Small factories and regional warehouses move half pallets between machines, racking and dispatch all day, and a person walks with every one. We want a driverless pallet truck for our materials-handling catalogue. It makes these runs alone, and a person on foot can take it over at once. Customers have no engineers on site, so it must find its way without tracks in the floor, and their own fitter must be able to service it.

It works indoors on dry concrete, at 5 to 40 °C. It takes 800 x 600 mm half pallets across their 800 mm side, through openings 100 mm high beside a centre block up to 145 mm wide. It charges itself over a floor pad 15 mm high, and carries a terminal with a VESA 75 mm mount.

| Need | Target or limit |
|---|---|
| Volume | 150 a year |
| Cost to make | €12,000 at most; tooling €60,000 |
| Payload | 1,500 kg, centred on the pallet |
| Pallet raised | 90 mm or more, within 5 s |
| Speed, laden, forks trailing | 1.2 m/s or more, on slopes up to 2% |
| Stop, laden, from full speed | within 1.5 m |
| Work between charges | 4 h, driving half the time |
| Supply | 48 V |
| Length x width x height | 1,500 x 800 x 2,200 mm at most |
| Mass | 400 kg at most |
| Turning radius | 1,400 mm at most |
| Load height to navigate over | 1,600 mm |
| Safety | ISO 3691-4; finger gaps to ISO 13854 |

# The design

## What a half pallet asks of the truck

A pallet 600 mm deep has its load centre 300 mm from the heel. I rate the truck for 325 mm, so that a pallet may stand 25 mm off the heel. Forks 640 mm long still reach under all of it.

At full lift the load rollers stand 849 mm behind the drive wheel and the load centre 717 mm. With a truck of about 350 kg centred 177 mm behind the wheel:

- rollers: 1,500 x 717/849 + 350 x 177/849 = 1,340 kg, or 335 kg on each of four;
- drive wheel: the other 510 kg, or 5.0 kN, less what the casters take. With the pallet against the heel and just off the floor, it is up to 6.5 kN.

## Layout

| Choice | Taken | Rejected, and why |
|---|---|---|
| Carrying the load | Rollers in the fork tips | Cantilevered forks: 1,500 kg x 0.325 m = 488 kg·m beyond the heel, against 350 kg x 0.22 m = 77 kg·m of truck. The counterweight breaks the 400 kg limit. |
| Lifting the tips | One cylinder at the heel, with push rods | A cylinder in each fork: 24 kN at 12 MPa needs a 51 mm bore, and the fork is 50 mm deep inside. |
| Driving | One wheel that drives and steers | Two fixed wheels steered by speed difference: turning about their axle drags the load rollers sideways, 0.9 m away. |
| Navigating | Lidar on a mast | A lidar on the body, 646 mm high, is blind behind its own load. |

The drive wheel stands on the centreline with a narrow tower above it. The battery goes on one side of the tower and the electrics on the other, which keeps the body short.

## Level forks from one cylinder

The heel hangs on a parallelogram, 136 mm long and 180 mm high. Levers on its lower member, the rocker, push two rods, and these swing the wheel arms down. The forks rise from 90 to 210 mm.

The cylinder carries everything that rises: 14.7 kN of load and about 0.85 kN of forks. A 45 mm bore (1,590 mm²) needs 9.8 MPa for that. At 3 L/min it rises 31 mm/s.

The rods are loaded most near the bottom. There 6.0 kN of floor force on each arm acts at 142 mm, against a rod lever of 35.6 mm: 24 kN a rod. On 20 x 30 mm of bush that is 40 MPa. Each arm's prongs are 9 mm thick and 44 mm deep where they begin to thicken: 3.0 kN x 68 mm / 2,904 mm³ = 70 MPa.

Each fork is a channel 110 x 55 mm, folded from 5 mm plate. Angles inside it run from heel to arm pivot. The 264 mm between the forks clears the 145 mm block.

## Drive and steering

| Axis | Needed | Available |
|---|---|---|
| Traction | Rolling 2% and slope 2% of 18.1 kN, at 105 mm radius: 76 Nm | 3.8 Nm x 24, less losses: 86 Nm rated |
| Steering | Scrub on the spot, 0.7 x 6.5 kN x 17.5 mm: 80 Nm | 150 Nm rated, through 40:1 and 5:1 |
| Lift | 15.6 kN | 19 kN at 12 MPa |

Two spur stages, 18:98 and 17:75, run in a closed gearcase. The 210 x 70 mm wheel is held on both sides by 6205 bearings, and the outer cheek comes off to change it.

The steering pinion and ring gear need true centres. The deck is therefore a loose plate that gets the slewing ring's seat and the reducer's bore in one set-up, and is screwed to the welded chassis. Welding it in would pull those centres.

## Handing over to a person

A tiller swings 85° from upright and drives only between 35° and 70°; outside that range the truck brakes. It steers by wire: 55° at the handle gives 90° at the wheel. At full lock the upright grip stays 29 mm from the mast. The head has a belly switch, and the terminal sits on the mast facing the operator.

## Materials and processes at 150 a year

The cost aim decides most of this: flat steel and bought units, with plastic mouldings only where the hand or eye meets a large or repeated surface.

| Pieces | Material | Process |
|---|---|---|
| Chassis, fork frame, links | S355 | Laser-cut, some folded, most welded; pivots reamed |
| Wheel arms | 42CrMo4 | Investment cast, quenched and tempered, ground |
| Pins, most shafts | 42CrMo4 | Turned and ground |
| Pinions, gear wheels, layshaft | 16MnCr5 | Hobbed and case-hardened |
| Steering ring gear | 42CrMo4 | Turned from a quenched and tempered ring, hobbed |
| Gearcase | Cast iron | Sand cast, milled |
| Body shell | HDPE | Rotationally moulded in one piece, routed |
| Nose cover, grip halves | ABS, PC-ABS | Injection moulded in aluminium tools; one tool makes both grip halves |
| Head covers, spine cover | PA12 | Printed from powder |
| Mast | 6063 | Extruded |

Laser-cut parts ask for plain outlines, with slack for welding. Shim packs take up the welded widths beside the rocker and wheel arms.

Motors, reducer, slewing ring, cylinder, power pack, casters, battery, drives and sensors are bought.

## Power, stops and cables

A 48 V, 50 Ah battery feeds both drives through a 63 A fuse and a contactor. A safety controller reads the stop buttons, floor scanner, belly switch, tiller switches and fork-tip sensors. It brakes by motor first, then removes torque and drops the spring-applied brake. No stop depends on CAN.

The traction cable rises on the steering axis through 70 mm holes in turntable and deck, so steering only twists it. Mast cables run inside the profile. The forks' cables have loops for the stroke, and the hose has one for the cylinder's swing.

## Assembly and service

1. Weld, ream, face and coat the frames; screw deck and tower to the chassis.
2. Build the fork frame with its arms, rods, rocker and cylinder.
3. Build the drive on the bench; bolt it under the deck.
4. Pin the fork frame to the chassis through holes in the side walls.
5. Add electrics, mast and tiller, then the guard, battery, shell and covers.

The shell slides off forward past mast and tiller. The rear wall is the hatch to the fuses. Link pins have a puller thread.

## Check

| Target | Verdict |
|---|---|
| Cost and tooling | Not costed; served by laser-cut weldments, bought units, one cylinder and aluminium tools; suppliers' quotes must be set against €12,000 and €60,000 before release |
| Payload | Rollers at 335 of 400 kg, cylinder at 9.8 of 12 MPa; frame to be proof-loaded, after its bending and the fatigue of its welds are worked out |
| Pallet raised | Met: 110 mm; full stroke 3.8 s |
| Speed | Met on the level: 1.37 m/s at 3,000 rpm, which the safety controller holds to 1.2 m/s for the stop. On 2% to be tested: 76 of 86 Nm rests on the rolling drag assumed |
| Stop | To be tested; 1.37 kN of brake on 1,850 kg gives 1.27 m from 1.37 m/s, which would leave only 0.17 s for reaction, so speed is held to 1.2 m/s: 0.97 m and 0.44 s, to be tested down 2% too. There, rolling drag left out, the brake alone takes 1.32 m and leaves 0.15 s; if scanner, controller and brake react more slowly, the laden truck needs a stronger brake, eased when it is empty |
| Work between charges | To be tested; 2.4 kWh x 0.8 at about 300 W, laden half the way, gives 6 h |
| Supply | Met: 48 V |
| 5 to 40 °C | Not shown: how warm drives, computer and battery get at 40 °C, under a shell vented only from below and at the rear, has to be calculated and measured |
| Size | Met: 1,492 mm long with the tiller fully down and the forks half raised, where a tube 35 mm longer would miss by about 27 mm; with it upright, 1,320 x 704 x 2,000 mm |
| Mass | About 350 kg by estimate; to be weighed |
| Turning radius | Met: about 1,235 mm to the guard's corner; driven by hand, about 1,300 mm to the grip |
| Seeing over loads | Met: lidar window from 1,855 mm; a raised 1,600 mm load reaches 1,710 mm |
| Pallet, pad, terminal | Met: forks 90 mm high in 100 mm openings; gearcase 19 mm above the floor; VESA 75 plate |
| Safety | Gaps of 26 mm over the heel's cheeks and 29 mm at the grip meet the 25 mm for a finger; so do the 27 mm between the tiller, pushed fully down, and its foot cover, where a pivot 22 mm lower would leave about 6 mm. Missed: a block against deep pallets, a battery isolator and a hand release for the brake, all below; ISO 3691-4 to be tested. It asks performance level d for detecting people, for which the obstacle scanner drawn isn't specified, so a safety-rated one must replace it |

Weak spots, with what must change where someone could be hurt:

- Forks first, automatic travel is held to 0.3 m/s.
- A load more than about 32 mm off centre across the forks overloads two rollers. Beside a 145 mm block the truck can stand 59 mm off, so it must check its place and refuse the lift beyond 32 mm, or get stronger rollers.
- Nothing senses a pallet 1,200 mm deep, which the forks are not rated for. Fully loaded, it would leave the drive wheel almost no weight to brake with, so a sensor looking up and ahead from each fork tip must block the lift; whether it is misled by a second pallet close behind a half pallet has to be tried.
- The empty truck tips at 177/322 = 0.55 g, and raised forks lower the limit to about 0.51 g. An 8 Nm brake would give 0.53 g, so the brake has 6 Nm: 6 x 24 / 0.105 m = 1.37 kN, or 0.40 g. The truck also travels empty only with its forks down.
- The gearcase clears the charging pad by 4 mm, and tyre wear eats into that. At 202 mm diameter it touches, so the fitter needs a wear limit above that.
- The rocker's shaft is the most highly stressed pin. Its bending stress and fatigue life aren't shown, and must be known before its 25 mm diameter is fixed.
- There is no towing eye, brake release lever or isolator. A lockable battery isolator must be added for the fitter, and a hand release for the brake, worked from outside the shell, to free a trapped person. The chassis must get a towing eye too. Still to be worked out are a place where the isolator stays locked off while the rear wall is taken away, and a way for the release's cable to a brake that turns with the steering.

The safety-rated scanner, the sensor against deep pallets, the isolator and the hand release are not in the model that follows, and I won't release it until all four are: each guards a person.

design.py (build123d, millimetres) builds the pieces and their assembly, and ends with product, the parts list, where each made piece names the folder of its shop programs. Its other words: bodies: what moves as one, the first standing still; joins: how the copies of a body hold; joints: a tree, each at 0 in the pose drawn; stops: copies that meet at the end of a range; loops: pins that close a linkage; couples: gears, screws, belts and cables; followers: pushed along until they touch; rolls: how it runs on the floor; cables: drawn only; order: each copy with the way it comes from, and how far; show: about six seconds of the product at work; along: threaded on before the wire is fixed; carries: the load of its use; yearly: how many are made in a year; spec: the ratings, loads, sizes and flows of such a product; drives: what moves each axis; tools: tool points with their payload; unit: two parts of one bought reducer or screw. Part 1 of 6:

FILE: design.py
import math

from build123d import *

# TJG15T autonomous pallet truck. Origin on the floor under the steering axis, the forks point to +x.

X, Y, Z = Vector(1, 0, 0), Vector(0, 1, 0), Vector(0, 0, 1)
SIDES = (-1, 1)
SIDE, FRONT = Plane.XZ, Plane.YZ
CUT, KEEP = Mode.SUBTRACT, Mode.INTERSECT
ON_BASE, FROM_TOP = (Align.CENTER, Align.CENTER, Align.MIN), (Align.CENTER, Align.CENTER, Align.MAX)

# Standards
PITCH = {3: 0.5, 4: 0.7, 5: 0.8, 6: 1, 8: 1.25, 10: 1.5, 12: 1.75, 16: 2}
CLEAR = {3: 3.4, 4: 4.5, 5: 5.5, 6: 6.6, 8: 9, 10: 11, 12: 13.5}
CAP_HEAD = {3: (5.5, 2.5), 4: (7, 3), 5: (8.5, 4), 6: (10, 5), 8: (13, 6), 10: (16, 8), 12: (18, 10)}  # ISO 4762: head, key
BUTTON_HEAD = {3: (5.7, 1.65, 2), 4: (7.6, 2.2, 2.5), 6: (10.5, 3.3, 4), 10: (17.5, 5.5, 6)}  # ISO 7380: head, height, key
SUNK_HEAD = 2.24  # ISO 10642: head over thread
CIRCLIP = {10: (9.6, 1, 1.8), 16: (15.2, 1, 2.2), 17: (16.2, 1, 2.3), 20: (19, 1.2, 2.6), 25: (23.9, 1.2, 3)}  # DIN 471: groove, thickness, width
KEYWAY = {12: (4, 2.5, 1.8), 20: (6, 3.5, 2.8), 28: (8, 4, 3.3)}  # DIN 6885: width, depth in the shaft, depth in the hub
BEARINGS = {"6205": (25, 52, 15), "6203": (17, 40, 12), "6003": (17, 35, 10)}
RUN, SLIP, TIGHT = 0.04, 0.03, 0.02  # play of a pin, play of a hub, step of a dowel or bearing fit
GEAR_PRESS, BUSH_PRESS = 0.04, 0.06  # interference
BACKLASH, LEAD_IN, DRAFT, CENTRE_DEPTH = 0.08, 0.5, 1, 2.5
CORNER_R, SHUT_OFF = 1.5, 4  # inside corners of the mouldings; lean of the edges where a mould's halves shut on each other

# Body shell and what it carries
BODY_FRONT, BODY_REAR, BODY_HALF, BODY_LOW, BODY_TOP, BODY_R = -194, 354, 305, 34, 646, 60
SHELL_WALL, SHELL_RIM, SLEEVE_D, SLEEVE_FLANGE = 5, 28, 9, (16, 1)
SHELL_END, RIDGE_HALF = 330, 92  # the shell is open behind and along its ridge, and slides off forward past mast and tiller
FLANGE_TOP, REAR_OPENING = 372, (286, 627, 41)  # a flange turns in at its rear end, and narrows above that height: half width, top, corner
FLANGE_SCREWS, FRONT_SCREW = [(s * 284, z) for z in (110, 235, 360) for s in SIDES], (0, 110)
HATCH = (-126, 155, 58)  # its slot under the top covers: from, to, half width
SHELL_SCREWS, RIDGE_SCREWS = [(x, s * 74) for x in (25, 130) for s in SIDES], [(186, s * 45) for s in SIDES]
REAR_WALL_X, REAR_WALL_T, VENTS = 332, 3, (9, 16, 8, 70, (180, 550))  # vents: count, pitch, width, length, middle
REAR_WALL_LOW, REAR_FLAP = 466, (500, 40, 2)  # its edge stays 26 over the heel's cheeks at full lift (ISO 13854: 25 for a finger); a rubber flap hangs in that gap
SOCKET_AT, SOCKET_D = (0, 596), 24  # for a hand charger
STOP_AT, KNOB_AT, PANEL_HOLE = (99, 231), (78, 194), 22.3  # IEC 60947-5-1 panel hole
CORNER = (BODY_FRONT + BODY_R, BODY_HALF - BODY_R)  # axis of the front corners
TRIM_T, TRIM_END, TRIM_HOLE = 8, -76, (5, 5.5)
TRIM_FOOT, TRIM_ELBOW, TRIM_KNEE, TRIM_CROTCH = (90, 219), (221, 415), (131, 442), (36, 236)
TRIM_AT_CORNER, TRIM_AT_END = (420, 488), (449, 525)  # lower and upper edge
TRIM_SCREWS, TRIM_SIDE_SCREW = [(s * y, z) for y, z in ((72, 245), (172, 420), (230, 450)) for s in SIDES], (-100, 482)
LIGHT_Z, LIGHT_H, LIGHT_T, LIGHT_FROM, LIGHT_TO, LIGHT_INSET, LIGHT_WIRE = 162, 11, 6, 226, -98, 6, 243
SPINE_HALF, SPINE_TOP, SPINE_END, COVER_WALL = 90, 660, 175, 3
SPINE_BLUNT = 2  # so much of its slope's feather edge is cut back
NOSE_T, NOSE_R, NOSE_LAP = 4, 58, 8
NOSE_EDGE = [(31, 472), (62, 564), (84, 626), (SPINE_HALF, 676)]  # half width at each height of the front, carried on round the bend
NOSE_LIGHT, NOSE_LIGHT_W = [(54, 563), (26, 481)], 5
NOSE_SCREWS, SPINE_SCREWS = [(22, s * 45) for s in SIDES], [(145, s * 45) for s in SIDES]
NOSE_SLOT, FILLER_FROM, FILLER_T = -82, 1, 2  # the nose slides off past the tiller's column

# Floor guard and front sensors
GUARD_Z, GUARD_T, GUARD_FRONT, GUARD_REAR, GUARD_HALF, GUARD_R, GUARD_ARM = 26, 6, -280, 176, 352, 125, 90
GUARD_WINDOW, GUARD_PORT = (-200, -36, 166, 284), (-212, -172, 44, 92)  # from and to, along x and y
GUARD_SCREWS = [(x, s * y) for x, y in ((-146, 72), (-75, 145), (-4, 185), (-4, 238)) for s in SIDES]
SCANNER_X, SCANNER_FOOT, SCANNER_D, SCANNER_TOP = -232, 70, 34, 126
SCANNER_SCREWS, SCANNER_SEAT = [(SCANNER_X - 23, s * 13) for s in SIDES], 10
SCANNER_DOWELS, SCANNER_DOWEL, SCANNER_WIRE = [(SCANNER_X + s * 25, 0) for s in SIDES], (4, 10), (-160, -40)  # two dowels keep its aim
POD_L, POD_W, POD_Z, POD_H = 56, 70, 127, 66  # camera housing over the scanner
POD_SCREWS, POD_CAMERA, POD_WINDOW = [(s * 29, z) for s in SIDES for z in (-27, 27)], (44, 30), (27, 12)

# Chassis
# The empty truck's centre of mass lies 177 behind the drive wheel and 322 high, so that its rollers stay down under the brake's 0.4 g.
DECK_Z, DECK_T, DECK_FRONT, DECK_REAR, DECK_HALF = 390, 15, -150, 296, 275  # the top of the heel rises 27 behind the deck
DECK_TOP, CHASSIS_HALF, CHASSIS_LOW = DECK_Z + DECK_T, 270, 42
BULKHEAD_X, BULKHEAD_T, WALL_T, LUG_T = 180, 15, 15, 12
BULKHEAD_REAR = BULKHEAD_X + BULKHEAD_T
FOOT_T, SHELF_T, SWING_R = 10, 12, 146
POST_T, POST_IN = 10, 252  # the rear posts stand 10 beside the heel
PIN_ACCESS, HEEL_ACCESS, SERVICE_LIFT = 32, 28, 50  # ways for reamer, pin and puller in the side walls and the heel; the ram's pin is drawn with the forks blocked up that far
WALL_SCREWS, BULKHEAD_SCREWS, EDGE_THREAD = range(-135, 206, 85), [s * y for y in range(53, 184, 65) for s in SIDES], 18  # the deck is screwed onto the walls' faced edges
CASTER_AT, CASTER_TOP, CASTER_D, CASTER_TRAIL = (104, 183), 135, 80, 28
CASTER_HOLES = [(a * 40, b * 33) for a in SIDES for b in SIDES]
TOWER_Y, TOWER_T, TOWER_FRONT, TOWER_REAR, TOP_T = 66, 15, -140, 202, 15
TOP_Z = BODY_TOP - SHELL_WALL  # the shell rests on the top plate
NOSE_POST, REAR_POST = SPINE_TOP - COVER_WALL - FILLER_T - TOP_Z, REAR_WALL_X - TOWER_REAR
TOWER_SCREWS, TOWER_FEET, REAR_POST_Z, MOTOR_WAY = (-122, -25, 80, 182), (-126, -86, 146, 186), (500, 590), 28
PACK_AT, PACK_SCREWS, PACK_STUDS = (255, -95), [(-120, 208), (-70, 208)], [(-14, -20), (14, -20)]
CHARGER_AT, CHARGER_BLADES, SPEAKER_AT = (85, 58), 11, (100, 260)  # the blades ride up on a floor pad 15 high, which passes under guard, gearcase and forks
CHARGER_SCREWS, SPEAKER_SCREWS = [(s * 30, 0) for s in SIDES], [(s * 42, 0) for s in SIDES]

# Forks for 800 x 600 half pallets (EPAL 6) and stillages, entered from the 800 side between their runners: 90 high when lowered, for 100 mm openings beside a 145 mm block.
# Rating: 1500 kg with its centre up to 325 from the heel, which is 130 inside the bogie pins at full lift. They are too short for a pallet 1200 deep, and are not rated for one.
STROKE, RAISED = 120, 20
FORK_TOP, FORK_Y, FORK_W, FORK_H, FORK_T = 90 + RAISED, 187, 110, 55, 5
FORK_R = 1.5 * FORK_T  # inside radius of its bends in S355
HEEL_X, HEEL_T, HEEL_TOP, TIP_X, TIP_H = 375, 25, 455, 1040, 64
FORK_X, FORK_HALF, FORK_LOW = HEEL_X + HEEL_T, FORK_Y + FORK_W / 2, FORK_TOP - FORK_H
FORK_WINDOWS = [(762, 826, 33), (876, 898, 34), (964, 1020, 28)]  # from, to, half width
FORK_HOLES, FORK_HOLE = [(934, s * 24) for s in SIDES], 12
STIFFENER_T, STIFFENER_Y, BLOCK_T, BLOCK_BACK = 4, 29, 10, 34
HEEL_RIBS, HEEL_RIB_X, TIP_WIRE = (155, 315), 330, (41, 95)
HEEL_R, HEEL_NOTCH, HEEL_SEAL = 20, (29, 88), (30, 15)  # corners; half width and top of the rods' ways; depth and width of the foam
PALLET_SENSOR, TIP_SENSOR_Z = (0, FORK_TOP + 25), 97  # the pallet sensor looks at the edge of the pallet's deck

# Lift linkage
LINK_L, LINK_RISE, LINK_T = 136, 180, 20
CHASSIS_PIVOT = (216, 136)
LINK_TILT = math.degrees(math.asin((RAISED - STROKE / 2) / LINK_L))
ROCKER_AT = (CHASSIS_PIVOT[0] + LINK_L * math.cos(math.radians(LINK_TILT)), CHASSIS_PIVOT[1] + RAISED - STROKE / 2)
ROCKER_D, ROCKER_LEVER, ROCKER_SHAFT = 38, (-4, -37), 25
ROCKER_LUG_T, ROCKER_LUG_R, ROCKER_BUSH_L = 25, 20.5, 30  # each bush lies under its crank, and a lug carries the shaft beside it
ROCKER_SHIM, ARM_SHIM, SHIM_PLAY = (25, 35, 2.5), (16, 22, 1.5), 0.5  # DIN 988 packs take up the welded widths: each is picked, from none to twice this, to leave that play
ROCKER_ROOM, ARM_ROOM = FORK_HALF - LUG_T - ROCKER_LUG_T, FORK_W / 2 - FORK_T - BLOCK_T  # half widths between the lugs and between the pivot blocks
ROCKER_HALF, ARM_HALF = ROCKER_ROOM - ROCKER_SHIM[2] - SHIM_PLAY, ARM_ROOM - ARM_SHIM[2] - SHIM_PLAY
LUG_GAP, LINK_PIN, ROD_PIN, PIVOT_PIN = 11, 20, 20, 16  # half gap between two lugs; pin diameters
WELDED_PLAY, STACKED_PLAY = 2, 0.7  # room before a pin's circlip for plate thickness, welding and coat
CLEVIS_PLAY, EYE_PLAY, BOGIE_PLAY = 1.5, 1, 0.6  # a side: beside the welded crank, in the cast lever, between the arm's ground prongs
PULLER = (8, 12)  # thread in each link pin's head, and its depth
CYLINDER_X, CYLINDER_FOOT, CYLINDER_CLOSED = 268, 62, 230
RAM_Z = CYLINDER_FOOT + CYLINDER_CLOSED + RAISED
ARM_AT, ARM_L, ARM_LEVER = (791, 38 + RAISED), 142, (-7, 35)
STIFFENER_L = ARM_AT[0] - BLOCK_BACK - FORK_X  # each stiffener runs from the heel to its pivot block, and is welded to both
ROLLER_D, ROLLER_W, BOGIE_PITCH, BOGIE_T = 64, 56, 102, 6
ARM_TILT = math.degrees(math.asin((ARM_AT[1] - ROLLER_D / 2) / ARM_L))
BOGIE_X = ARM_AT[0] + ARM_L * math.cos(math.radians(ARM_TILT))
BOGIE_IN, PRONG_IN, PRONG_T, EYE_W = ROLLER_W / 2 + 1, 39, 9, 30
ARM_WEB, PRONG_ROOT, ARM_CROWN = (20, 54), (74, 29.5), (70, -11, 40)  # each prong is 44 deep where it begins to thicken toward the web: 70 MPa at rated load
ARM_CROSS_PIN = (30, 5)  # place along the pivot, diameter
BOGIE_SWING, BOGIE_STOP = (-72, 18), (21, 6)  # swing against the arm, 20 degrees past level at full lift; radius and diameter of its stop pin
CLEVIS_BUSH_L, CLEVIS_R, CLEVIS_HALF, CLEVIS_L, CLEVIS_SLOT = 15, 15, 13, 76, 46  # each end of a rod bears on 20 x 30 of bush: 40 MPa at rated load
CLEVIS_NECK = 8  # half height of its prongs, which pass under the rocker's lug
CLEVIS_W = LINK_T + 2 * (CLEVIS_PLAY + CLEVIS_BUSH_L)
EYE_R, EYE_L, ROD_D, ROD_L, ROD_THREADS = 16, 48, 20, 378, (22, 36)
LIFT_SWITCH = (48, 44)  # radius and angle about the upper link's pivot. All six switches are set flush with their plates, 2 at most from their targets

# Steer-drive unit; sizes along the axle are y
WHEEL_D, WHEEL_W, WHEEL_BORE, WHEEL_WEB, HUB_D = 210, 70, 56, (3, 17), 104
AXLE_Z = WHEEL_D / 2
STAGE_1, STAGE_2, STEERING = (1.5, 18, 98), (2, 17, 75), (2.5, 20, 100)  # module, pinion, wheel
LAY_UP = STAGE_2[0] * (STAGE_2[1] + STAGE_2[2]) / 2
MOTOR_UP = LAY_UP + STAGE_1[0] * (STAGE_1[1] + STAGE_1[2]) / 2
PINION_X = STEERING[0] * (STEERING[1] + STEERING[2]) / 2
CASE_Y, CASE_H, CASE_FLOOR, CASE_R, LID_T, CHEEK_T, CHEEK_HALF = 38, 58, 15, 86, 20, 20, 90
LID_Y = CASE_Y + CASE_H
GEAR_1, GEAR_2 = (55, 15), (73, 20)  # start and width of each wheel's teeth
LID_SCREWS = [(s * x, z) for x, z in ((62, -62), (77, 37), (66, 150), (30, 205)) for s in SIDES]
LID_DOWELS, MOTOR_PAD, END_FLOAT = [(s * 77, 53) for s in SIDES], 127, 0.4  # the gearcase's back is milled above MOTOR_PAD; both shafts float in the cover's seats
OIL_PLUGS, BREATHER_AT = [(0, -72), (55, 25)], (0, 192)  # in the cover: drain and level; it is filled at the breather
TABLE_Z, TABLE_T, TABLE_D, CABLE_BORE = 338, 15, 230, 70
CASE_SCREWS, CASE_THREADS = (-45, 0, 45), {6: 16, 8: 14, 10: 19}  # depth of each size
CHEEK_BLOCK, CHEEK_BLOCK_X, CHEEK_BLOCK_SCREWS, DOWEL_SLOT = (30, 2 * CASE_Y, 80), 68, (-15, 15), 2
CHEEK_SCREWS, CHEEK_DOWEL_Z, CHEEK_DOWEL, CHEEK_THREAD = (-35, -53), -70, (8, 20), 17  # screws and dowels lie that far under the turntable
CASE_STOCK, TIP_ROOM, SHAFT_WAY, CHEEK_BORE, LID_RELIEF, DOWEL_DEPTH = 3, 2, 38, 44, 7, 12
CASE_LUGS = [(s * (CASE_R + 9), z) for s in SIDES for z in (15, 95)]  # cast lugs, by which it is held while it is milled
RING_Z, RING_H, RING_WEB, SLEW = TABLE_Z + TABLE_T, 28, 8, (90, 150, 210, 25)  # slewing ring: bore, race, outside, height of its outer ring
SLEW_SEAT, REDUCER_PILOT = (156, 3), 60  # the inner ring's faced seat in the deck, round a spigot in its bore
INNER_RING_H = SLEW[3] + SLEW_SEAT[1]
DOG_R, DOG_ANGLE, DOG_DEPTH, STEER_STOP, STEER_SWITCH = 113.5, 110, 15, 95, 86
MOTOR_WIRES = {"encoder": (-24, -8, 5), "brake": (24, -8, 4)}  # place and diameter in the turntable's clamp
PLUG_THREAD, PLUG_SLEEVE, PLUG_L = (23, 10), (28, 76), 88  # the power plug, M23 x 1, stands on the steering axis; its sleeve is turned from above the deck
MOTOR_FLANGE, MOTOR_PILOT, MOTOR_L, BRAKE_L = 100, 95, 130, 28
MOTOR_SEAT = (MOTOR_PILOT + 0.05, 3.5)
REDUCER_L, SERVO_PILOT, END_WASHERS = 115, 50, {3: (9, 0.8), 4: (16, 1.2), 6: (25, 1.5)}

# Tiller; TUBE_FROM and APRON_LOW are measured from the level of the pivot, the arm's other sizes up its tube from TUBE_ZERO
TILLER_X, PIVOT_Z, TILLER_SWING, TILLER_YAW = -62, 786, 85, 55  # at full lock the upright grip is 29 from the mast (ISO 13854), and the wheel is steered 90 by wire
TUBE_ZERO = -35  # under the pivot. Pushed fully down, the tiller keeps the truck 1492 long, and its tube stays 27 over the foot cover (ISO 13854)
HOUSING_D, HOUSING_L, HOUSING_FLANGE, COLUMN_FLANGE = 70, 70, (114, 8), (70, 10)
YOKE_Z, YOKE_T, YOKE_CHEEK, YAW_DOG_R = 672, 12, 10, 56
TRACK_R, TRACK, TRACK_FOOT, TRACK_SCREWS = 46, (37, 62, 62, 20), (22, 12), [(48, s * 13) for s in SIDES]  # yaw stop: radii, half angle, height; half width and height of its foot
DETENT_BALL, DETENT_STROKE, DETENT_L, DIMPLE = 10, 3.5, 33, (8, 3)  # ball plunger M16; its ball runs on the yaw stop, which has one dimple
DETENT_DIP = (DETENT_BALL - math.sqrt(DETENT_BALL ** 2 - DIMPLE[0] ** 2)) / 2
TUBE, TUBE_WALL, TUBE_AHEAD, TUBE_FROM, TUBE_TO, TILLER_LUG_T = 45, 3, 25, 38, 290, 8
TUBE_KNEE, TUBE_BEND, TUBE_R, APRON_LOW = 185, 11, 200, -22
YOKE_IN, LUG_IN = TUBE / 2 + 1, TUBE / 2 - TILLER_LUG_T
STRUT_FOOT, STRUT_TOP, STRUT_PIN, STRUT_HOLE = (-24, -18), 262, 10, 9.98
TILLER_SWITCH = (38.5, (269, 303))  # radius and angles about the pivot
FOOT_Z, FOOT_TOP, FOOT_FRONT, FOOT_REAR, SLOT_HALF, SLOT_Z = SPINE_TOP + 1.5, 794, -134, 8, 60, 715
FOOT_SCREWS = [(-50, s * 50) for s in SIDES]
HEAD_EDGE = [(28, 228, 0), (75, 247, 3), (42, 284, 70), (25, 335, 90), (25, 400, 4)]
HEAD_HALF, WEB_LOW, WEB_TOP, GRIP_Z, GRIP_D, GRIP_HALF, GRIP_GAP = 31, 243, 327, 387, 24, 153, 53
CORE_T, CORE_INSET, CORE_LEG, CORE_BEAM, CORE_BRIDGE = 12, 5, (38, 270), (64, 300), 305  # steel core of the grip; lower corners of its legs and beam
GRIP_RIBS, GRIP_LAP = [(64, 387, 90), (122, 368, 45), (141, 330, 0), (90, 311, 90)], (32, 1.3, 2)  # ribs that hold the core: place, angle; the seam's lap: from, lip, depth
LAP_PLAY = 0.4  # all round the tongue, for the scatter of two mouldings; the glue fills it
HEAD_LIP = 60  # under the web the covers' wall ends that far from the middle, before it runs out to a feather edge
HEAD_SCREWS = [(s * y, z) for y, z in ((46, 258), (15, 336)) for s in SIDES]
MODULE_SCREWS, BELLY_SCREWS, HORN_Z, GRIP_SCREWS = [(s * 10, 362) for s in SIDES], [(s * 10, 391) for s in SIDES], 372, [(0, 242), (0, 272)]
BELLY_STROKE, LIFT_BUTTONS, BUTTON_HOLE = 5, [(s * 14, 318) for s in SIDES], 12.3

# Mast
MAST_X, MAST, MAST_FOOT_T, MAST_PORT, CAGE_Z, COLLAR_H = 85, 45, 10, 16, 1713, 38
MAST_Z, MAST_TOP = TOP_Z + MAST_FOOT_T, CAGE_Z - COLLAR_H
MAST_THREAD, MAST_WAY, SCREEN_WAY = 24, 22, 12
MAST_BOLTS = [(a * 34, b * 39) for a in SIDES for b in SIDES]
SCREEN, SCREEN_Z, SCREEN_PLATE_T, VESA = (35, 200, 211), 1393, 6, 75  # VESA MIS-D 75
CAGE_FOOT, CAGE_TOP, CAGE_H, CAGE_LEAN, CAGE_T, CAGE_FLOOR_T = 170, 134, 143, 7, 2, 8
CAGE_SLOTS = (7, 18, 12, 43, 90)  # count, pitch at the top, width; from and to, down the wall
CAP_W, CAP_T, POST_H, POSTS = 162, 3, 51, [(57, s * 33) for s in SIDES]
LIDAR_D, LIDAR_H, LEVEL_T, LEVEL_POST = 86, 150, 4, 25
BEACON_D, BEACON_H = 88, 90
CAMERA_AT, CAMERA_TILT, CAMERA = (118, 1670), 27, (60, 48, 26)  # middle of its back; length, height, depth
BEACON_WIRE, GROMMET_D = (53, 0), 6
PILLARS, PILLAR_D, PILLAR_THREAD = POSTS + [(-x, y) for x, y in POSTS], 10, 16
COLLAR_HALF, NECK_HALF, ARM_FROM, ARM_TO, CAMERA_WAY, CAMERA_THREAD = 29, 15, 58, 90, 9, 10

# Electrics
BATTERY_AT, BATTERY = (74, 177), (400, 180, 190)
BATTERY_FEET = [(a * 212, b * 60) for a in SIDES for b in SIDES]
PANEL_Y, PANEL_T = -TOWER_Y - TOWER_T, 6
PANEL_SCREWS = [(x, z) for x in (-92, 155) for z in (436, 608)]
DECK_UNITS = {"Traction drive": ((-45, -195), (160, 110, 48)), "Steering drive": ((115, -228), (110, 70, 38)), "Precharge resistor": ((135, -150), (50, 28, 24)),
              "Main contactor": ((245, -228), (56, 50, 70)), "Pump contactor": ((245, -170), (56, 50, 70))}
FUSES = {"Main fuse": ((264, 562), (80, 36, 34)), "Control fuse": ((279, 522), (50, 26, 24))}  # on the electrical plate's inner face, just inside the rear wall
LOOM_PLUGS, LOOM_PLUG = [(178, s * 52) for s in SIDES], (30, 24, 30)  # under the top plate
COMPUTER_AT, COMPUTER = (222, 530), (124, 100, 50)
BOARD_AT, BOARD, BOARD_LIFT = (92, 550), (100, 110, 1.6), 10
BOARD_HOLES = [(a * 45, b * 50) for a in SIDES for b in SIDES]
BOARD_OUTPUTS = {name: (13 * k - 32.5, -47) for k, name in enumerate(("lights", "beacon", "speaker", "brake", "valve", "pump contactor"))}
BOARD_INPUTS = {name: (-43, 12 * k - 12) for k, name in enumerate(("steer 1", "steer 2", "lift 1", "lift 2", "pallet"))}
BOARD_OUTLETS = {name: (43, 12 * k - 12) for k, name in enumerate(("steering drive", "traction drive", "wireless client", "safety controller"))}
BOARD_PLUGS = BOARD_OUTPUTS | BOARD_INPUTS | BOARD_OUTLETS | {"supply": (-24, 46), "stop circuit": (-4, 46), "CAN": (18, 46)}
RAIL_AT, RAIL_L, RAIL_SCREWS = (-61, 545), 194, (-80, 0, 80)  # EN 60715 35 x 7.5
RAIL_UNITS = {"Safety controller": (-123, 68, 115), "Converter 24 V": (-60, 55, 110), "Converter 12 V": (-14, 35, 60), "Wireless client": (20, 30, 80)}  # x, width, depth


# Places

def frame(origin, z=Z, x=None):
    """A place whose z axis points that way."""
    return Location(Plane(origin=origin, z_dir=z, x_dir=x or (Y if abs(Vector(z).X) > 0.9 else X)))


def axis_of(place):
    return (place * Pos(0, 0, 1)).position - place.position


def spots(points, level, plane=Plane.XY, out=1):
    """Places on a face at that level of the plane; their z axes point out of it."""
    return [frame(plane.from_local_coords((u, v, level)), plane.z_dir * out, plane.x_dir) for u, v in points]


def behind(places, distance):
    return [p * Pos(0, 0, distance) for p in places]


def seated(place, points, level=0, out=1):
    return [place * p for p in spots(points, level, out=out)]


def circle(count, d, first=0):
    return [polar(d / 2, first + k * 360 / count) for k in range(count)]


def polar(r, angle):
    return r * math.cos(math.radians(angle)), r * math.sin(math.radians(angle))


def square(w):
    return [(a * w / 2, b * w / 2) for a in SIDES for b in SIDES]


def shifted(points, by):
    return [(p[0] + by[0], p[1] + by[1], *p[2:]) for p in points]


def both_sides(half):
    """The corners of a symmetric outline from those of its right half, listed upward."""
    return [*half, *((-p[0], *p[1:]) for p in reversed(half))]


def upright(y, t):
    """Stands a plate that is drawn in x and z between y - t / 2 and y + t / 2."""
    return Location(SIDE.offset(-y - t / 2))


def on_axle(y, up=0, turn=0):
    return frame((0, y, AXLE_Z + up), Y, -X) * Rot(0, 0, turn)


def ears(size):
    """Fixing holes of a flanged unit."""
    return [(a * (size[0] / 2 + 6), b * (size[1] / 2 - 10)) for a in SIDES for b in (SIDES if size[1] > 60 else (0,))]


SLEW_INNER, SLEW_OUTER, WHEEL_HOLES = circle(6, 120), circle(8, 184, 22.5), circle(5, 80, 36)
MOTOR_HOLES, REDUCER_HOLES, SERVO_HOLES = circle(4, 115, 45), circle(4, 90, 45), circle(4, 70, 45)
BRAKE_HOLES, ENCODER_HOLES = circle(3, 72, 90), circle(2, 46)
HOUSING_HOLES, COLUMN_HOLES, SENSOR_HOLES = circle(4, 84, 45), [(a * 24, b * 11) for a in SIDES for b in SIDES], circle(2, 61, 90)
LEVEL_HOLES, LIDAR_HOLES, BEACON_HOLES = circle(3, 110), circle(3, 60, 60), circle(3, 56, 60)
STEER_STOPS = [polar(DOG_R, DOG_ANGLE + s * (STEER_STOP + 2 * math.degrees(math.asin(CAP_HEAD[8][0] / 2 / DOG_R)))) for s in SIDES]
STEER_SWITCHES = [polar(DOG_R, DOG_ANGLE + s * STEER_SWITCH) for s in SIDES]
YAW_STOP, YAW_DOGS = (TRACK_R, 0), [polar(YAW_DOG_R, -s * (TILLER_YAW + TRACK[2] + math.degrees(math.asin(CAP_HEAD[10][0] / 2 / YAW_DOG_R)))) for s in SIDES]
LINK_PIVOT, LINK_END = (CHASSIS_PIVOT[0], CHASSIS_PIVOT[1] + LINK_RISE), (ROCKER_AT[0], ROCKER_AT[1] + LINK_RISE)
RAM_PIN_WAY = (CYLINDER_X + CHASSIS_PIVOT[0] + math.sqrt(LINK_L ** 2 - (RAISED + SERVICE_LIFT - STROKE / 2) ** 2) - ROCKER_AT[0], RAM_Z + SERVICE_LIFT)
LIFT_SWITCHES = shifted([polar(LIFT_SWITCH[0], s * LIFT_SWITCH[1]) for s in SIDES], LINK_PIVOT)
TILLER_SWITCHES = [polar(TILLER_SWITCH[0], a) for a in TILLER_SWITCH[1]]


# Sketches and features

def outline(*corners):
    """A polygon; a corner (x, y, r) is rounded."""
    with BuildSketch() as sketch:
        Polygon(*[c[:2] for c in corners], align=None)
        for c in corners:
            if len(c) > 2 and c[2]:
                fillet(sketch.vertices().sort_by_distance((c[0], c[1], 0))[0], c[2])
    return sketch.sketch


def rectangle(x0, x1, y0, y1, r=0):
    return outline((x0, y0, r), (x1, y0, r), (x1, y1, r), (x0, y1, r))


def belt(*wheels):
    """The outline of a belt round circles (x, y, r), listed anticlockwise."""
    ways = [math.degrees(math.atan2(b[1] - a[1], b[0] - a[0]) - math.acos((a[2] - b[2]) / math.dist(a[:2], b[:2]))) for a, b in zip(wheels, wheels[1:] + wheels[:1])]
    on = lambda wheel, angle: shifted([polar(wheel[2], angle)], wheel)[0]
    with BuildSketch() as sketch:
        with BuildLine():
            for k, wheel in enumerate(wheels):
                if wheel[2]:
                    ThreePointArc(on(wheel, ways[k - 1]), on(wheel, ways[k - 1] + (ways[k] - ways[k - 1]) % 360 / 2), on(wheel, ways[k]))
                Line(on(wheel, ways[k]), on(wheels[(k + 1) % len(wheels)], ways[k]))
        make_face()
    return sketch.sketch


def hexagon(flats):
    return outline(*circle(6, flats / math.cos(math.pi / 6)))


def teeth(module, count):
    """Involute teeth of 20 degrees, the first on the x axis."""
    pitch, pressure = module * count / 2, math.radians(20)
    base, tip, root = pitch * math.cos(pressure), pitch + module, pitch - 1.25 * module
    involute = lambda a: math.tan(a) - a
    half = lambda r: math.degrees((math.pi * module / 2 - BACKLASH) / 2 / pitch + involute(pressure) - involute(math.acos(min(base / r, 1))))
    start = max(base, root)
    radii = [start + (tip - start) * f for f in (0, 0.1, 0.3, 0.6, 1)]
    edges = []
    for k in range(count):
        mid = k * 360 / count
        for s in SIDES:
            edges.append(Edge.make_spline([Vector(polar(r, mid + s * half(r))) for r in radii]))
            if root < base:
                edges.append(Edge.make_line(polar(root, mid + s * half(base)), polar(base, mid + s * half(base))))
        edges.append(Edge.make_three_point_arc(polar(tip, mid - half(tip)), polar(tip, mid), polar(tip, mid + half(tip))))
        edges.append(Edge.make_three_point_arc(polar(root, mid + half(start)), polar(root, mid + 180 / count), polar(root, mid + 360 / count - half(start))))
    return Face(Wire(edges))


def tip_d(module, count):
    return module * (count + 2)


def steps(*lands, edge=0.5, start=0):
    """The contour (diameter, z) of lands (diameter, length), with a chamfer at each end; a negative edge chamfers a bore."""
    points, z = [], start
    for d, length in lands:
        points += [(d, z), (d, z + length)]
        z += length
    if edge:
        points[:1] = [(lands[0][0] - 2 * edge, start), (lands[0][0], start + abs(edge))]
        points[-1:] = [(lands[-1][0], z - abs(edge)), (lands[-1][0] - 2 * edge, z)]
    return points


def prism(sketch, low, high, plane=Plane.XY, mode=Mode.ADD):
    extrude(plane.offset(low) * sketch, amount=high - low, dir=plane.z_dir, mode=mode)


def drafted(sketch, start, end, plane=Plane.XY, angle=DRAFT, mode=Mode.ADD):
    """A prism that has the sketch's size at start, and narrows by the angle toward end."""
    with BuildPart() as part:
        prism(sketch, *sorted((start, end)), plane)
        draft([face for face in part.faces() if abs(face.normal_at().dot(plane.z_dir)) < 0.5], plane.offset(start), angle if end > start else -angle)
    add(part.part, mode=mode)


def turned(outer, inner=None, mode=Mode.ADD):
    inner = inner or [(0, outer[0][1]), (0, outer[-1][1])]
    revolve(SIDE * outline(*[(d / 2, z) for d, z in outer + inner[::-1]]), Axis.Z, mode=mode)


def block(x0, x1, y0, y1, z0, z1, mode=Mode.ADD):
    with Locations((x0, y0, z0)):
        Box(x1 - x0, y1 - y0, z1 - z0, align=Align.MIN, mode=mode)


def rounds(points, d, low, high, plane=Plane.XY, mode=Mode.ADD):
    with Locations(*spots(points, low, plane)):
        Cylinder(d / 2, high - low, align=ON_BASE, mode=mode)


def disc(d, low, high, plane=Plane.XY, mode=Mode.ADD):
    rounds([(0, 0)], d, low, high, plane, mode)


def drill(places, d, depth):
    with Locations(*places):
        Cylinder(d / 2, depth, align=FROM_TOP, mode=CUT)


def seat(places, d, depth):
    """Reamed or bored seats with a lead-in."""
    drill(places, d, depth)
    with Locations(*places):
        Cone(d / 2, d / 2 + LEAD_IN, LEAD_IN, align=FROM_TOP, mode=CUT)


def tap(places, d, depth):
    """Blind tapped holes, drilled three pitches deeper."""
    drill(places, d, depth)
    drill(places, round(d - PITCH[d] + 0.04, 1), depth + 3 * PITCH[d])


def countersink(places, d, depth):
    """Holes for ISO 10642 screws."""
    drill(places, CLEAR[d], depth)
    with Locations(*places):
        Cone(d / 2, SUNK_HEAD * d / 2, (SUNK_HEAD - 1) * d / 2, align=FROM_TOP, mode=CUT)


def centre_hole(z, way=1):  # DIN 332 form A
    with Locations(frame(Z * z, Z * way)):
        Cone(0, CENTRE_DEPTH * math.tan(math.pi / 6), CENTRE_DEPTH, align=FROM_TOP, mode=CUT)


def keyway(d, low, high):
    width, _, depth = KEYWAY[d]
    block(0, d / 2 + depth, -width / 2, width / 2, low, high, CUT)


def keyseat(d, middle, length):
    width, depth, _ = KEYWAY[d]
    prism(belt(*[(0, middle + s * (length - width) / 2, width / 2) for s in SIDES]), d / 2 - depth, d / 2 + 1, FRONT, CUT)


# Standard parts

def shank(d, length):
    return [(d - min(0.24 * d, 1.2), -length), (d, min(0.12 * d, 0.6) - length)]


def cap_screw(d, length):
    head, key = CAP_HEAD[d]
    with BuildPart() as part:
        turned([*shank(d, length), (d, 0), (head, 0), (head, 0.9 * d), (head - 0.17 * d, d)])
        prism(hexagon(key), 0.45 * d, d, mode=CUT)
    return part.part


def button_screw(d, length):
    head, height, key = BUTTON_HEAD[d]
    with BuildPart() as part:
        turned([*shank(d, length), (d, 0), (head, 0), (head, 0.15 * height), (0.85 * head, 0.55 * height), (0.5 * head, height)])
        prism(hexagon(key), 0.4 * height, height, mode=CUT)
    return part.part


def sunk_screw(d, length):
    with BuildPart() as part:
        turned([*shank(d, length), (d, (1 - SUNK_HEAD) * d / 2), (SUNK_HEAD * d, 0)])
        prism(hexagon(0.62 * d), -0.44 * d, 0, mode=CUT)
    return part.part


def tapping_screw(length, d=3.5):
    with BuildPart() as part:
        turned([(0.2 * d, -length), (d, 0.8 * d - length), (d, 0), (6.6, 0), (6.6, 1.7), (4.5, 2.9)])
        block(-1.8, 1.8, -0.4, 0.4, 1.4, 3, CUT)
        block(-0.4, 0.4, -1.8, 1.8, 1.4, 3, CUT)
    return part.part


def set_screw(d, length):
    with BuildPart() as part:
        turned([*shank(d, length), (d, 0)])
        prism(hexagon(d / 2), -0.39 * d, 0, mode=CUT)
    return part.part


def nut(d, flats, height):
    with BuildPart() as part:
        prism(hexagon(flats), 0, height)
        turned(steps((1.16 * flats, height), edge=0.08 * flats), mode=KEEP)
        disc(d, 0, height, mode=CUT)
    return part.part


def ring(bore, outside, height, start=0):
    with BuildPart() as part:
        turned(steps((outside, height), edge=0, start=start), steps((bore, height), edge=0, start=start))
    return part.part


def dowel(d, length):
    with BuildPart() as part:
        turned(steps((d, length), edge=0.6))
    return part.part


def bearing(name):
    """Inner and outer ring."""
    bore, outside, width = BEARINGS[name]
    race = bore + 0.32 * (outside - bore)
    return ring(bore, race, width), ring(race + 0.5, outside, width)


def wrapped_bush(bore, outside, length):  # ISO 3547
    return ring(bore + TIGHT, outside + BUSH_PRESS, length)


def end_washer(d):
    return ring(CLEAR[d] - 0.2, *END_WASHERS[d])


def grommet(hole, t, wall=2):
    """Sits in a plate whose top lies at z = 0."""
    with BuildPart() as part:
        turned(steps((hole + 1.4, 1.5), (hole, t), (hole + 3, 1.5), edge=0.4, start=-t - 1.5), steps((hole - 2 * wall, t + 3), edge=0, start=-t - 1.5))
    return part.part


def blind_grommet(hole, t):
    with BuildPart() as part:
        add(grommet(hole, t))
        disc(hole - 2, -1, 1.5)
    return part.part


def shim_pack(bore, outside, t):  # DIN 988
    return ring(bore + 0.1, outside, t)


def circlip(d):
    groove, thickness, width = CIRCLIP[d]
    lugs = [(groove / 2 + width / 2 + 0.6, s * 2.4) for s in SIDES]
    with BuildPart() as part:
        disc(groove + 2 * width, 0, thickness)
        rounds(lugs, width + 1.2, 0, thickness)
        disc(groove, 0, thickness, mode=CUT)
        block(0, d, -0.5, 0.5, 0, thickness, CUT)
        rounds(lugs, 1.4, 0, thickness, mode=CUT)
    return part.part


def e_clip():  # DIN 6799 12
    with BuildPart() as part:
        disc(23, 0, 1.3)
        disc(12, 0, 1.3, mode=CUT)
        block(0, 12, -5.2, 5.2, 0, 1.3, CUT)
    return part.part


def parallel_key(d, length):
    """Lies in its seat on a shaft of diameter d along z."""
    width, depth, _ = KEYWAY[d]
    with BuildPart() as part:
        prism(belt(*[(0, s * (length - width) / 2, width / 2) for s in SIDES]), d / 2 - depth, d / 2 - depth + min(width, 7), FRONT)
    return part.part


def standoff(d, flats, length, stud):
    with BuildPart() as part:
        prism(hexagon(flats), 0, length)
        disc(d, -stud, 0)
        disc(d, length - 2.4 * d, length, mode=CUT)
    return part.part


def panel_unit(d, inside, head, outside):
    """A button or socket whose head bears on z = 0."""
    with BuildPart() as part:
        turned(steps((d, inside), (head, outside), edge=0.8, start=-inside))
    return part.part


def proximity_switch():
    """M8 x 1, its face at z = 0."""
    with BuildPart() as part:
        turned(steps((8, 22), (5, 3), edge=0.3))
    return part.part


# Body shell, covers, trim and lights

def envelope(inset=0):
    """The body's rounded block, flat behind."""
    with BuildPart() as part:
        block(BODY_FRONT + inset, BODY_REAR - inset, inset - BODY_HALF, BODY_HALF - inset, BODY_LOW + inset, BODY_TOP - inset)
        fillet(part.edges(), BODY_R - inset)
        split(bisect_by=FRONT.offset(SHELL_END - inset), keep=Keep.BOTTOM)
    return part.part


def side_spots(point, level):
    """A place on each side of the body, looking outward."""
    return [frame((point[0], s * level, point[1]), Y * s) for s in SIDES]


BUTTON_SPOTS = [(x, s * y) for x, y in (STOP_AT, KNOB_AT) for s in SIDES]
POD_AT = (0, POD_Z + POD_H / 2)
LIGHT_SCREWS, LIGHT_SIDE_SCREW = [(s * (LIGHT_FROM + LIGHT_INSET), LIGHT_Z) for s in SIDES], (LIGHT_TO - LIGHT_INSET, LIGHT_Z)
NOSE_WIRE = (0, NOSE_LIGHT[1][1])


def floor_opening():
    front, rear, w, r = BODY_FRONT + SHELL_RIM, SHELL_END + 12, BODY_HALF - SHELL_RIM, BODY_R - SHELL_RIM
    return outline((front, -w, r), (rear, -w), (rear, w), (front, w, r))


def hatch():
    half = [(HATCH[0], HATCH[2], 8), (HATCH[1], HATCH[2], 8), (HATCH[1], RIDGE_HALF, 8), (SHELL_END + 12, RIDGE_HALF, 0)]
    return outline(*((x, -y, r) for x, y, r in half), *reversed(half))


RIDGE_BEND = math.degrees(math.asin(1 - (BODY_REAR - SHELL_END) / BODY_R))


def shell_end():
    """The outline of the shell's rear end, in y and z."""
    r = BODY_R * math.cos(math.radians(RIDGE_BEND))
    return rectangle(-CORNER[1] - r, CORNER[1] + r, BODY_LOW + BODY_R - r, BODY_TOP - BODY_R + r, r)


def rear_opening():
    w, (half, top, r) = BODY_HALF - SHELL_RIM, REAR_OPENING
    return outline(*both_sides([(w, BODY_LOW - 12), (w, FLANGE_TOP, 8), (half, FLANGE_TOP + 15, 8), (half, top, r)]))


SHELL_FIXINGS, FLANGE_FIXINGS = spots(SHELL_SCREWS, BODY_TOP) + spots([FRONT_SCREW], BODY_FRONT, FRONT, -1), spots(FLANGE_SCREWS, SHELL_END, FRONT)


def shell_holes():
    """Places and diameter of each kind of hole."""
    front = lambda points: spots(points, BODY_FRONT, FRONT, -1)
    return [(SHELL_FIXINGS, SLEEVE_D + 0.2), (FLANGE_FIXINGS, TRIM_HOLE[0]), (spots(BUTTON_SPOTS, BODY_TOP), PANEL_HOLE),
            (front(TRIM_SCREWS) + side_spots(TRIM_SIDE_SCREW, BODY_HALF), CLEAR[4]), (front(LIGHT_SCREWS) + side_spots(LIGHT_SIDE_SCREW, BODY_HALF), CLEAR[3]),
            (front(shifted(POD_SCREWS, POD_AT)), 4), (front([(s * LIGHT_WIRE, LIGHT_Z) for s in SIDES]), 6), (front([NOSE_WIRE, POD_AT]), 12)]


def make_body_shell():
    with BuildPart() as part:
        add(envelope())
        add(envelope(SHELL_WALL), mode=CUT)
        prism(floor_opening(), 0, BODY_LOW + BODY_R, mode=CUT)
        prism(hatch(), BODY_TOP - BODY_R, BODY_TOP, mode=CUT)
        prism(rear_opening(), SHELL_END - SHELL_WALL, SHELL_END, FRONT, CUT)
        for places, d in shell_holes():
            drill(places, d, SHELL_WALL + 1)
    return part.part


def ridge_flat(end):
    w = RIDGE_HALF - 1
    return outline((HATCH[1] + 1, -w, 8), (end, -w), (end, w), (HATCH[1] + 1, w, 8))


def make_ridge_strip():
    """Closes the shell's slot behind the spine."""
    w, pivot = RIDGE_HALF - 1, (BODY_REAR - BODY_R, 0, BODY_TOP - BODY_R)
    with BuildPart() as part:
        prism(ridge_flat(pivot[0]), TOP_Z, BODY_TOP)
        revolve(FRONT.offset(pivot[0]) * rectangle(-w, w, TOP_Z, BODY_TOP), Axis(pivot, Y), RIDGE_BEND)
        countersink(spots(RIDGE_SCREWS, BODY_TOP), 5, SHELL_WALL)
    return part.part


REAR_POSTS = [(s * (TOWER_Y + TOWER_T / 2), z) for z in REAR_POST_Z for s in SIDES]


def make_rear_wall():
    """The service hatch to fuses and plugs; it ends a finger's width over what rises with the forks."""
    count, pitch, width, length, (y, z) = VENTS
    with BuildPart() as part:
        prism(shell_end(), 0, REAR_WALL_T)
        prism(rectangle(-BODY_HALF, BODY_HALF, 0, REAR_WALL_LOW), 0, REAR_WALL_T, mode=CUT)
        fillet(part.edges().filter_by(Axis.Z).group_by(Axis.Y)[0], 10)
        with BuildSketch():
            with Locations(*[(s * y, z) for s in SIDES]), GridLocations(pitch, 0, count, 1):
                SlotOverall(length, width, rotation=90)
        extrude(amount=REAR_WALL_T, mode=CUT)
        drill(spots(REAR_POSTS, REAR_WALL_T), CLEAR[6], REAR_WALL_T)
        drill(spots([SOCKET_AT], REAR_WALL_T), SOCKET_D + 0.3, REAR_WALL_T)
    return part.part


def make_rear_flap():
    """Its upper half is stuck to the rear wall's inner face."""
    length, width, t = REAR_FLAP
    with BuildPart() as part:
        prism(rectangle(-length / 2, length / 2, REAR_WALL_LOW - width / 2, REAR_WALL_LOW + width / 2), -t, 0)
    return part.part


def make_shell_sleeve():
    """Carries the screw's preload past the plastic."""
    with BuildPart() as part:
        turned(steps((SLEEVE_D, SHELL_WALL), SLEEVE_FLANGE, edge=0), steps((6.4, SHELL_WALL + SLEEVE_FLANGE[1]), edge=0))
    return part.part


def corner_band(start, end, t):
    """Plan of a strip that lies round the front corner on +y, from y = start to x = end."""
    return outline((BODY_FRONT, start), (BODY_FRONT, BODY_HALF, BODY_R), (end, BODY_HALF), (end, BODY_HALF + t), (BODY_FRONT - t, BODY_HALF + t, BODY_R + t), (BODY_FRONT - t, start))


def make_v_trim():
    arc = math.pi / 2 * (BODY_R + TRIM_T / 2)
    edges = lambda run: [a + (b - a) * run / (arc + TRIM_END - CORNER[0]) for a, b in zip(TRIM_AT_CORNER, TRIM_AT_END)]
    with BuildPart() as wing:
        loft([Plane((*CORNER, 0), x_dir=(*polar(1, 180 - a), 0), z_dir=(*polar(1, 90 - a), 0)) * rectangle(BODY_R - 2, BODY_R + TRIM_T + 2, *edges(arc * a / 90)) for a in range(0, 91, 15)])
        prism(corner_band(CORNER[1] - 10, TRIM_END, TRIM_T), 0, BODY_TOP, mode=KEEP)
        prism(outline((CORNER[0], edges(arc)[0]), *((TRIM_END, z) for z in TRIM_AT_END), (CORNER[0], edges(arc)[1])), -BODY_HALF - TRIM_T, -BODY_HALF, SIDE)
    with BuildPart() as part:
        prism(outline(*both_sides([TRIM_FOOT, TRIM_ELBOW, *((CORNER[1], z) for z in TRIM_AT_CORNER), TRIM_KNEE, TRIM_CROTCH])), BODY_FRONT - TRIM_T, BODY_FRONT, FRONT)
        add(wing.part)
        mirror(wing.part, Plane.XZ)
        drill(spots(TRIM_SCREWS, BODY_FRONT, FRONT) + [p * Rot(180, 0, 0) for p in side_spots(TRIM_SIDE_SCREW, BODY_HALF)], *TRIM_HOLE)  # for inserts
    return part.part


def make_corner_lens():
    with BuildPart() as part:
        prism(corner_band(LIGHT_FROM, LIGHT_TO, LIGHT_T), -LIGHT_H / 2, LIGHT_H / 2)
        fillet([e for e in part.edges().filter_by(GeomType.LINE) if abs(e.length - LIGHT_T) < 0.01], LIGHT_H / 2 - 0.5)
        prism(corner_band(LIGHT_FROM + 2 * LIGHT_INSET, LIGHT_TO - 2 * LIGHT_INSET, 2.7), -4.2, 4.2, mode=CUT)  # channel for the LED strip
        drill([frame((BODY_FRONT, LIGHT_FROM + LIGHT_INSET, 0), X), frame((LIGHT_TO - LIGHT_INSET, BODY_HALF, 0), -Y)], 4.1, 4.6)
    return part.part


def make_corner_strip():
    with BuildPart() as part:
        prism(corner_band(LIGHT_FROM + 2 * LIGHT_INSET + 3, LIGHT_TO - 2 * LIGHT_INSET - 3, 2.5), -4, 4)
    return part.part

def make_nose_light():
    (top_y, top_z), (low_y, low_z) = NOSE_LIGHT
    w, front = NOSE_LIGHT_W / 2, BODY_FRONT - NOSE_T
    with BuildPart() as part:
        prism(outline(*both_sides([(low_y + 0.7 * w, low_z - w, 8 + w), (top_y + w, top_z), (top_y - w, top_z), (low_y - 0.7 * w, low_z + w, 8 - w)])), front - 2.5, front, FRONT)
    return part.part


NOSE_PARTING = Plane((BODY_FRONT, 0, BODY_TOP), x_dir=Y, z_dir=Z - X)  # the nose leaves its mould forward and up
NOSE_SEAM = [(MAST_X + NOSE_LAP, BODY_TOP), (MAST_X - NOSE_LAP, SPINE_TOP)]  # against the spine; it leans 4 degrees to the pull, for the mould's halves shut along it


def side_profile(front, top, r):
    return outline((front, 380), (front, top, r), (200, top), (200, 380))


def nose_solid(inset=0):
    """The nose filled in; a tongue down the front, a bend and a ridge up to the mast."""
    across = lambda x, z: NOSE_PARTING.to_local_coords(Vector(x, 0, z)).Y
    front, notch = BODY_FRONT - NOSE_T, MAST / 2 + 1 + inset
    edge = [(y - inset, across(front, z + 1.5 * inset * (k == 0)), 12 - inset if k == 0 else 30) for k, (y, z) in enumerate(NOSE_EDGE)]
    end, bottom = across(MAST_X + 2 * NOSE_LAP, BODY_TOP), across(NOSE_SLOT, SPINE_TOP - COVER_WALL)
    rear = [(SPINE_HALF - inset, end)] + ([] if inset else [(notch, end), (notch, bottom)])
    with BuildPart() as part:
        drafted(outline(*both_sides([edge[0], *edge[2 if inset else 1:], *rear])), -210, 30, NOSE_PARTING, 0.6)  # its edges lean with the mould's pull
        prism(side_profile(front + inset, SPINE_TOP - inset, NOSE_R - inset), -100, 100, SIDE, KEEP)
        if inset:
            fillet(part.edges(Select.NEW), CORNER_R)
        prism(outline(*NOSE_SEAM, (200, SPINE_TOP), (200, BODY_TOP)), -100, 100, SIDE, CUT)
        prism(side_profile(BODY_FRONT, BODY_TOP, BODY_R), -100, 100, SIDE, CUT)
    return part.part


def nose_moulding():
    with BuildPart() as part:
        add(nose_solid())
        add(nose_solid(COVER_WALL), mode=CUT)
    return part.part


def make_nose_cover():
    with BuildPart() as part:
        add(nose_moulding())
        countersink(spots(NOSE_SCREWS, SPINE_TOP), 3, COVER_WALL)
        drill(spots([NOSE_WIRE], BODY_FRONT - NOSE_T, FRONT, -1), 4, NOSE_T)
    return part.part


def make_slot_filler():
    """Closes the nose's slot between tiller and mast."""
    end, under = MAST_X - MAST / 2 - 0.5, SPINE_TOP - COVER_WALL
    with BuildPart() as part:
        prism(rectangle(FILLER_FROM, end, -52, 52, 4), under - FILLER_T, under)
        block(FILLER_FROM, end, -MAST / 2 - 0.7, MAST / 2 + 0.7, under, SPINE_TOP)
        drill(spots(NOSE_SCREWS, under), CLEAR[3], FILLER_T)
    return part.part


def make_spine_cover():
    wall, (low, high) = COVER_WALL, shifted(NOSE_SEAM, (0.5, 0))
    with BuildPart() as part:
        prism(outline(low, (SPINE_END, BODY_TOP), (SPINE_END - 22, SPINE_TOP, 20), high), -SPINE_HALF, SPINE_HALF, SIDE)
        prism(outline((0, BODY_TOP), (SPINE_END - 6, BODY_TOP), (SPINE_END - 23, SPINE_TOP - wall, 17), (0, SPINE_TOP - wall)), wall - SPINE_HALF, SPINE_HALF - wall, SIDE, CUT)
        block(SPINE_END - SPINE_BLUNT, SPINE_END, -SPINE_HALF, SPINE_HALF, BODY_TOP, SPINE_TOP, CUT)
        block(0, MAST_X + MAST / 2 + 0.5, -MAST / 2 - 0.5, MAST / 2 + 0.5, BODY_TOP, SPINE_TOP, CUT)
        rounds(SPINE_SCREWS, 12, TOP_Z, SPINE_TOP - 1)
        drill(spots(SPINE_SCREWS, SPINE_TOP), CLEAR[4], SPINE_TOP - TOP_Z)
        drill(spots(SPINE_SCREWS, SPINE_TOP), 8, 5)
    return part.part


def make_stop_button():
    with BuildPart() as part:
        turned([(21, -36), (21, -16), (22, -16), (22, 0), (27, 0), (27, 1.5), (12, 2.5), (12, 9), (29, 11), (29, 16), (24, 20), (12, 22)])
    return part.part


def make_selector_knob():
    with BuildPart() as part:
        turned([(21, -36), (21, -16), (22, -16), (22, 0), (26, 0), (26, 2), (19, 3), (19, 12), (25, 18), (25, 23), (23, 24)])
        block(-5, 5, -1, 1, 20, 24, CUT)
    return part.part


# Floor guard and front sensors

def make_guard_plate():
    x0, x1, y0, y1 = GUARD_WINDOW
    inner = GUARD_HALF - GUARD_ARM
    half = [(GUARD_FRONT, GUARD_HALF, GUARD_R), (GUARD_REAR, GUARD_HALF, 5), (GUARD_REAR, inner, 5), (22, inner, 10), (22, SWING_R, 10)]
    with BuildPart() as part:
        prism(outline(*half, (0, SWING_R), (0, -SWING_R), *((x, -y, r) for x, y, r in reversed(half))), 0, GUARD_T)
        disc(2 * SWING_R, 0, GUARD_T, mode=CUT)
        for s in SIDES:
            prism(outline((x0, s * y0, 6), (x1, s * y0, 6), (x1, s * y1, 6), (x0, s * y1, 30)), 0, GUARD_T, mode=CUT)
            prism(rectangle(*GUARD_PORT[:2], *sorted(s * y for y in GUARD_PORT[2:]), 6), 0, GUARD_T, mode=CUT)
        countersink(spots(GUARD_SCREWS, 0, out=-1), 6, GUARD_T)
        drill(spots(SCANNER_SCREWS, GUARD_T), 4, GUARD_T)
        drill(spots(SCANNER_DOWELS, GUARD_T), SCANNER_DOWEL[0] - TIGHT, GUARD_T)
    return part.part


def make_floor_scanner():
    height = SCANNER_TOP - GUARD_Z - GUARD_T
    with BuildPart() as part:
        turned([(SCANNER_FOOT - 4, 0), (SCANNER_FOOT, 4), (SCANNER_FOOT, 13), (SCANNER_FOOT - 6, 16), (SCANNER_D, 17), (SCANNER_D, height - 12), (SCANNER_D + 6, height - 10), (SCANNER_D + 6, height)])
        rounds(shifted(SCANNER_SCREWS, (-SCANNER_X, 0)), CLEAR[4], 0, SCANNER_SEAT, mode=CUT)
        rounds(shifted(SCANNER_SCREWS, (-SCANNER_X, 0)), 7.5, SCANNER_SEAT, 2 * SCANNER_SEAT, mode=CUT)
        prism(belt(*[(x, 0, (SCANNER_DOWEL[0] + SLIP) / 2) for x in (SCANNER_DOWELS[0][0] - SCANNER_X - 1, SCANNER_FOOT)]), 0, 5, mode=CUT)  # locating groove
    return part.part
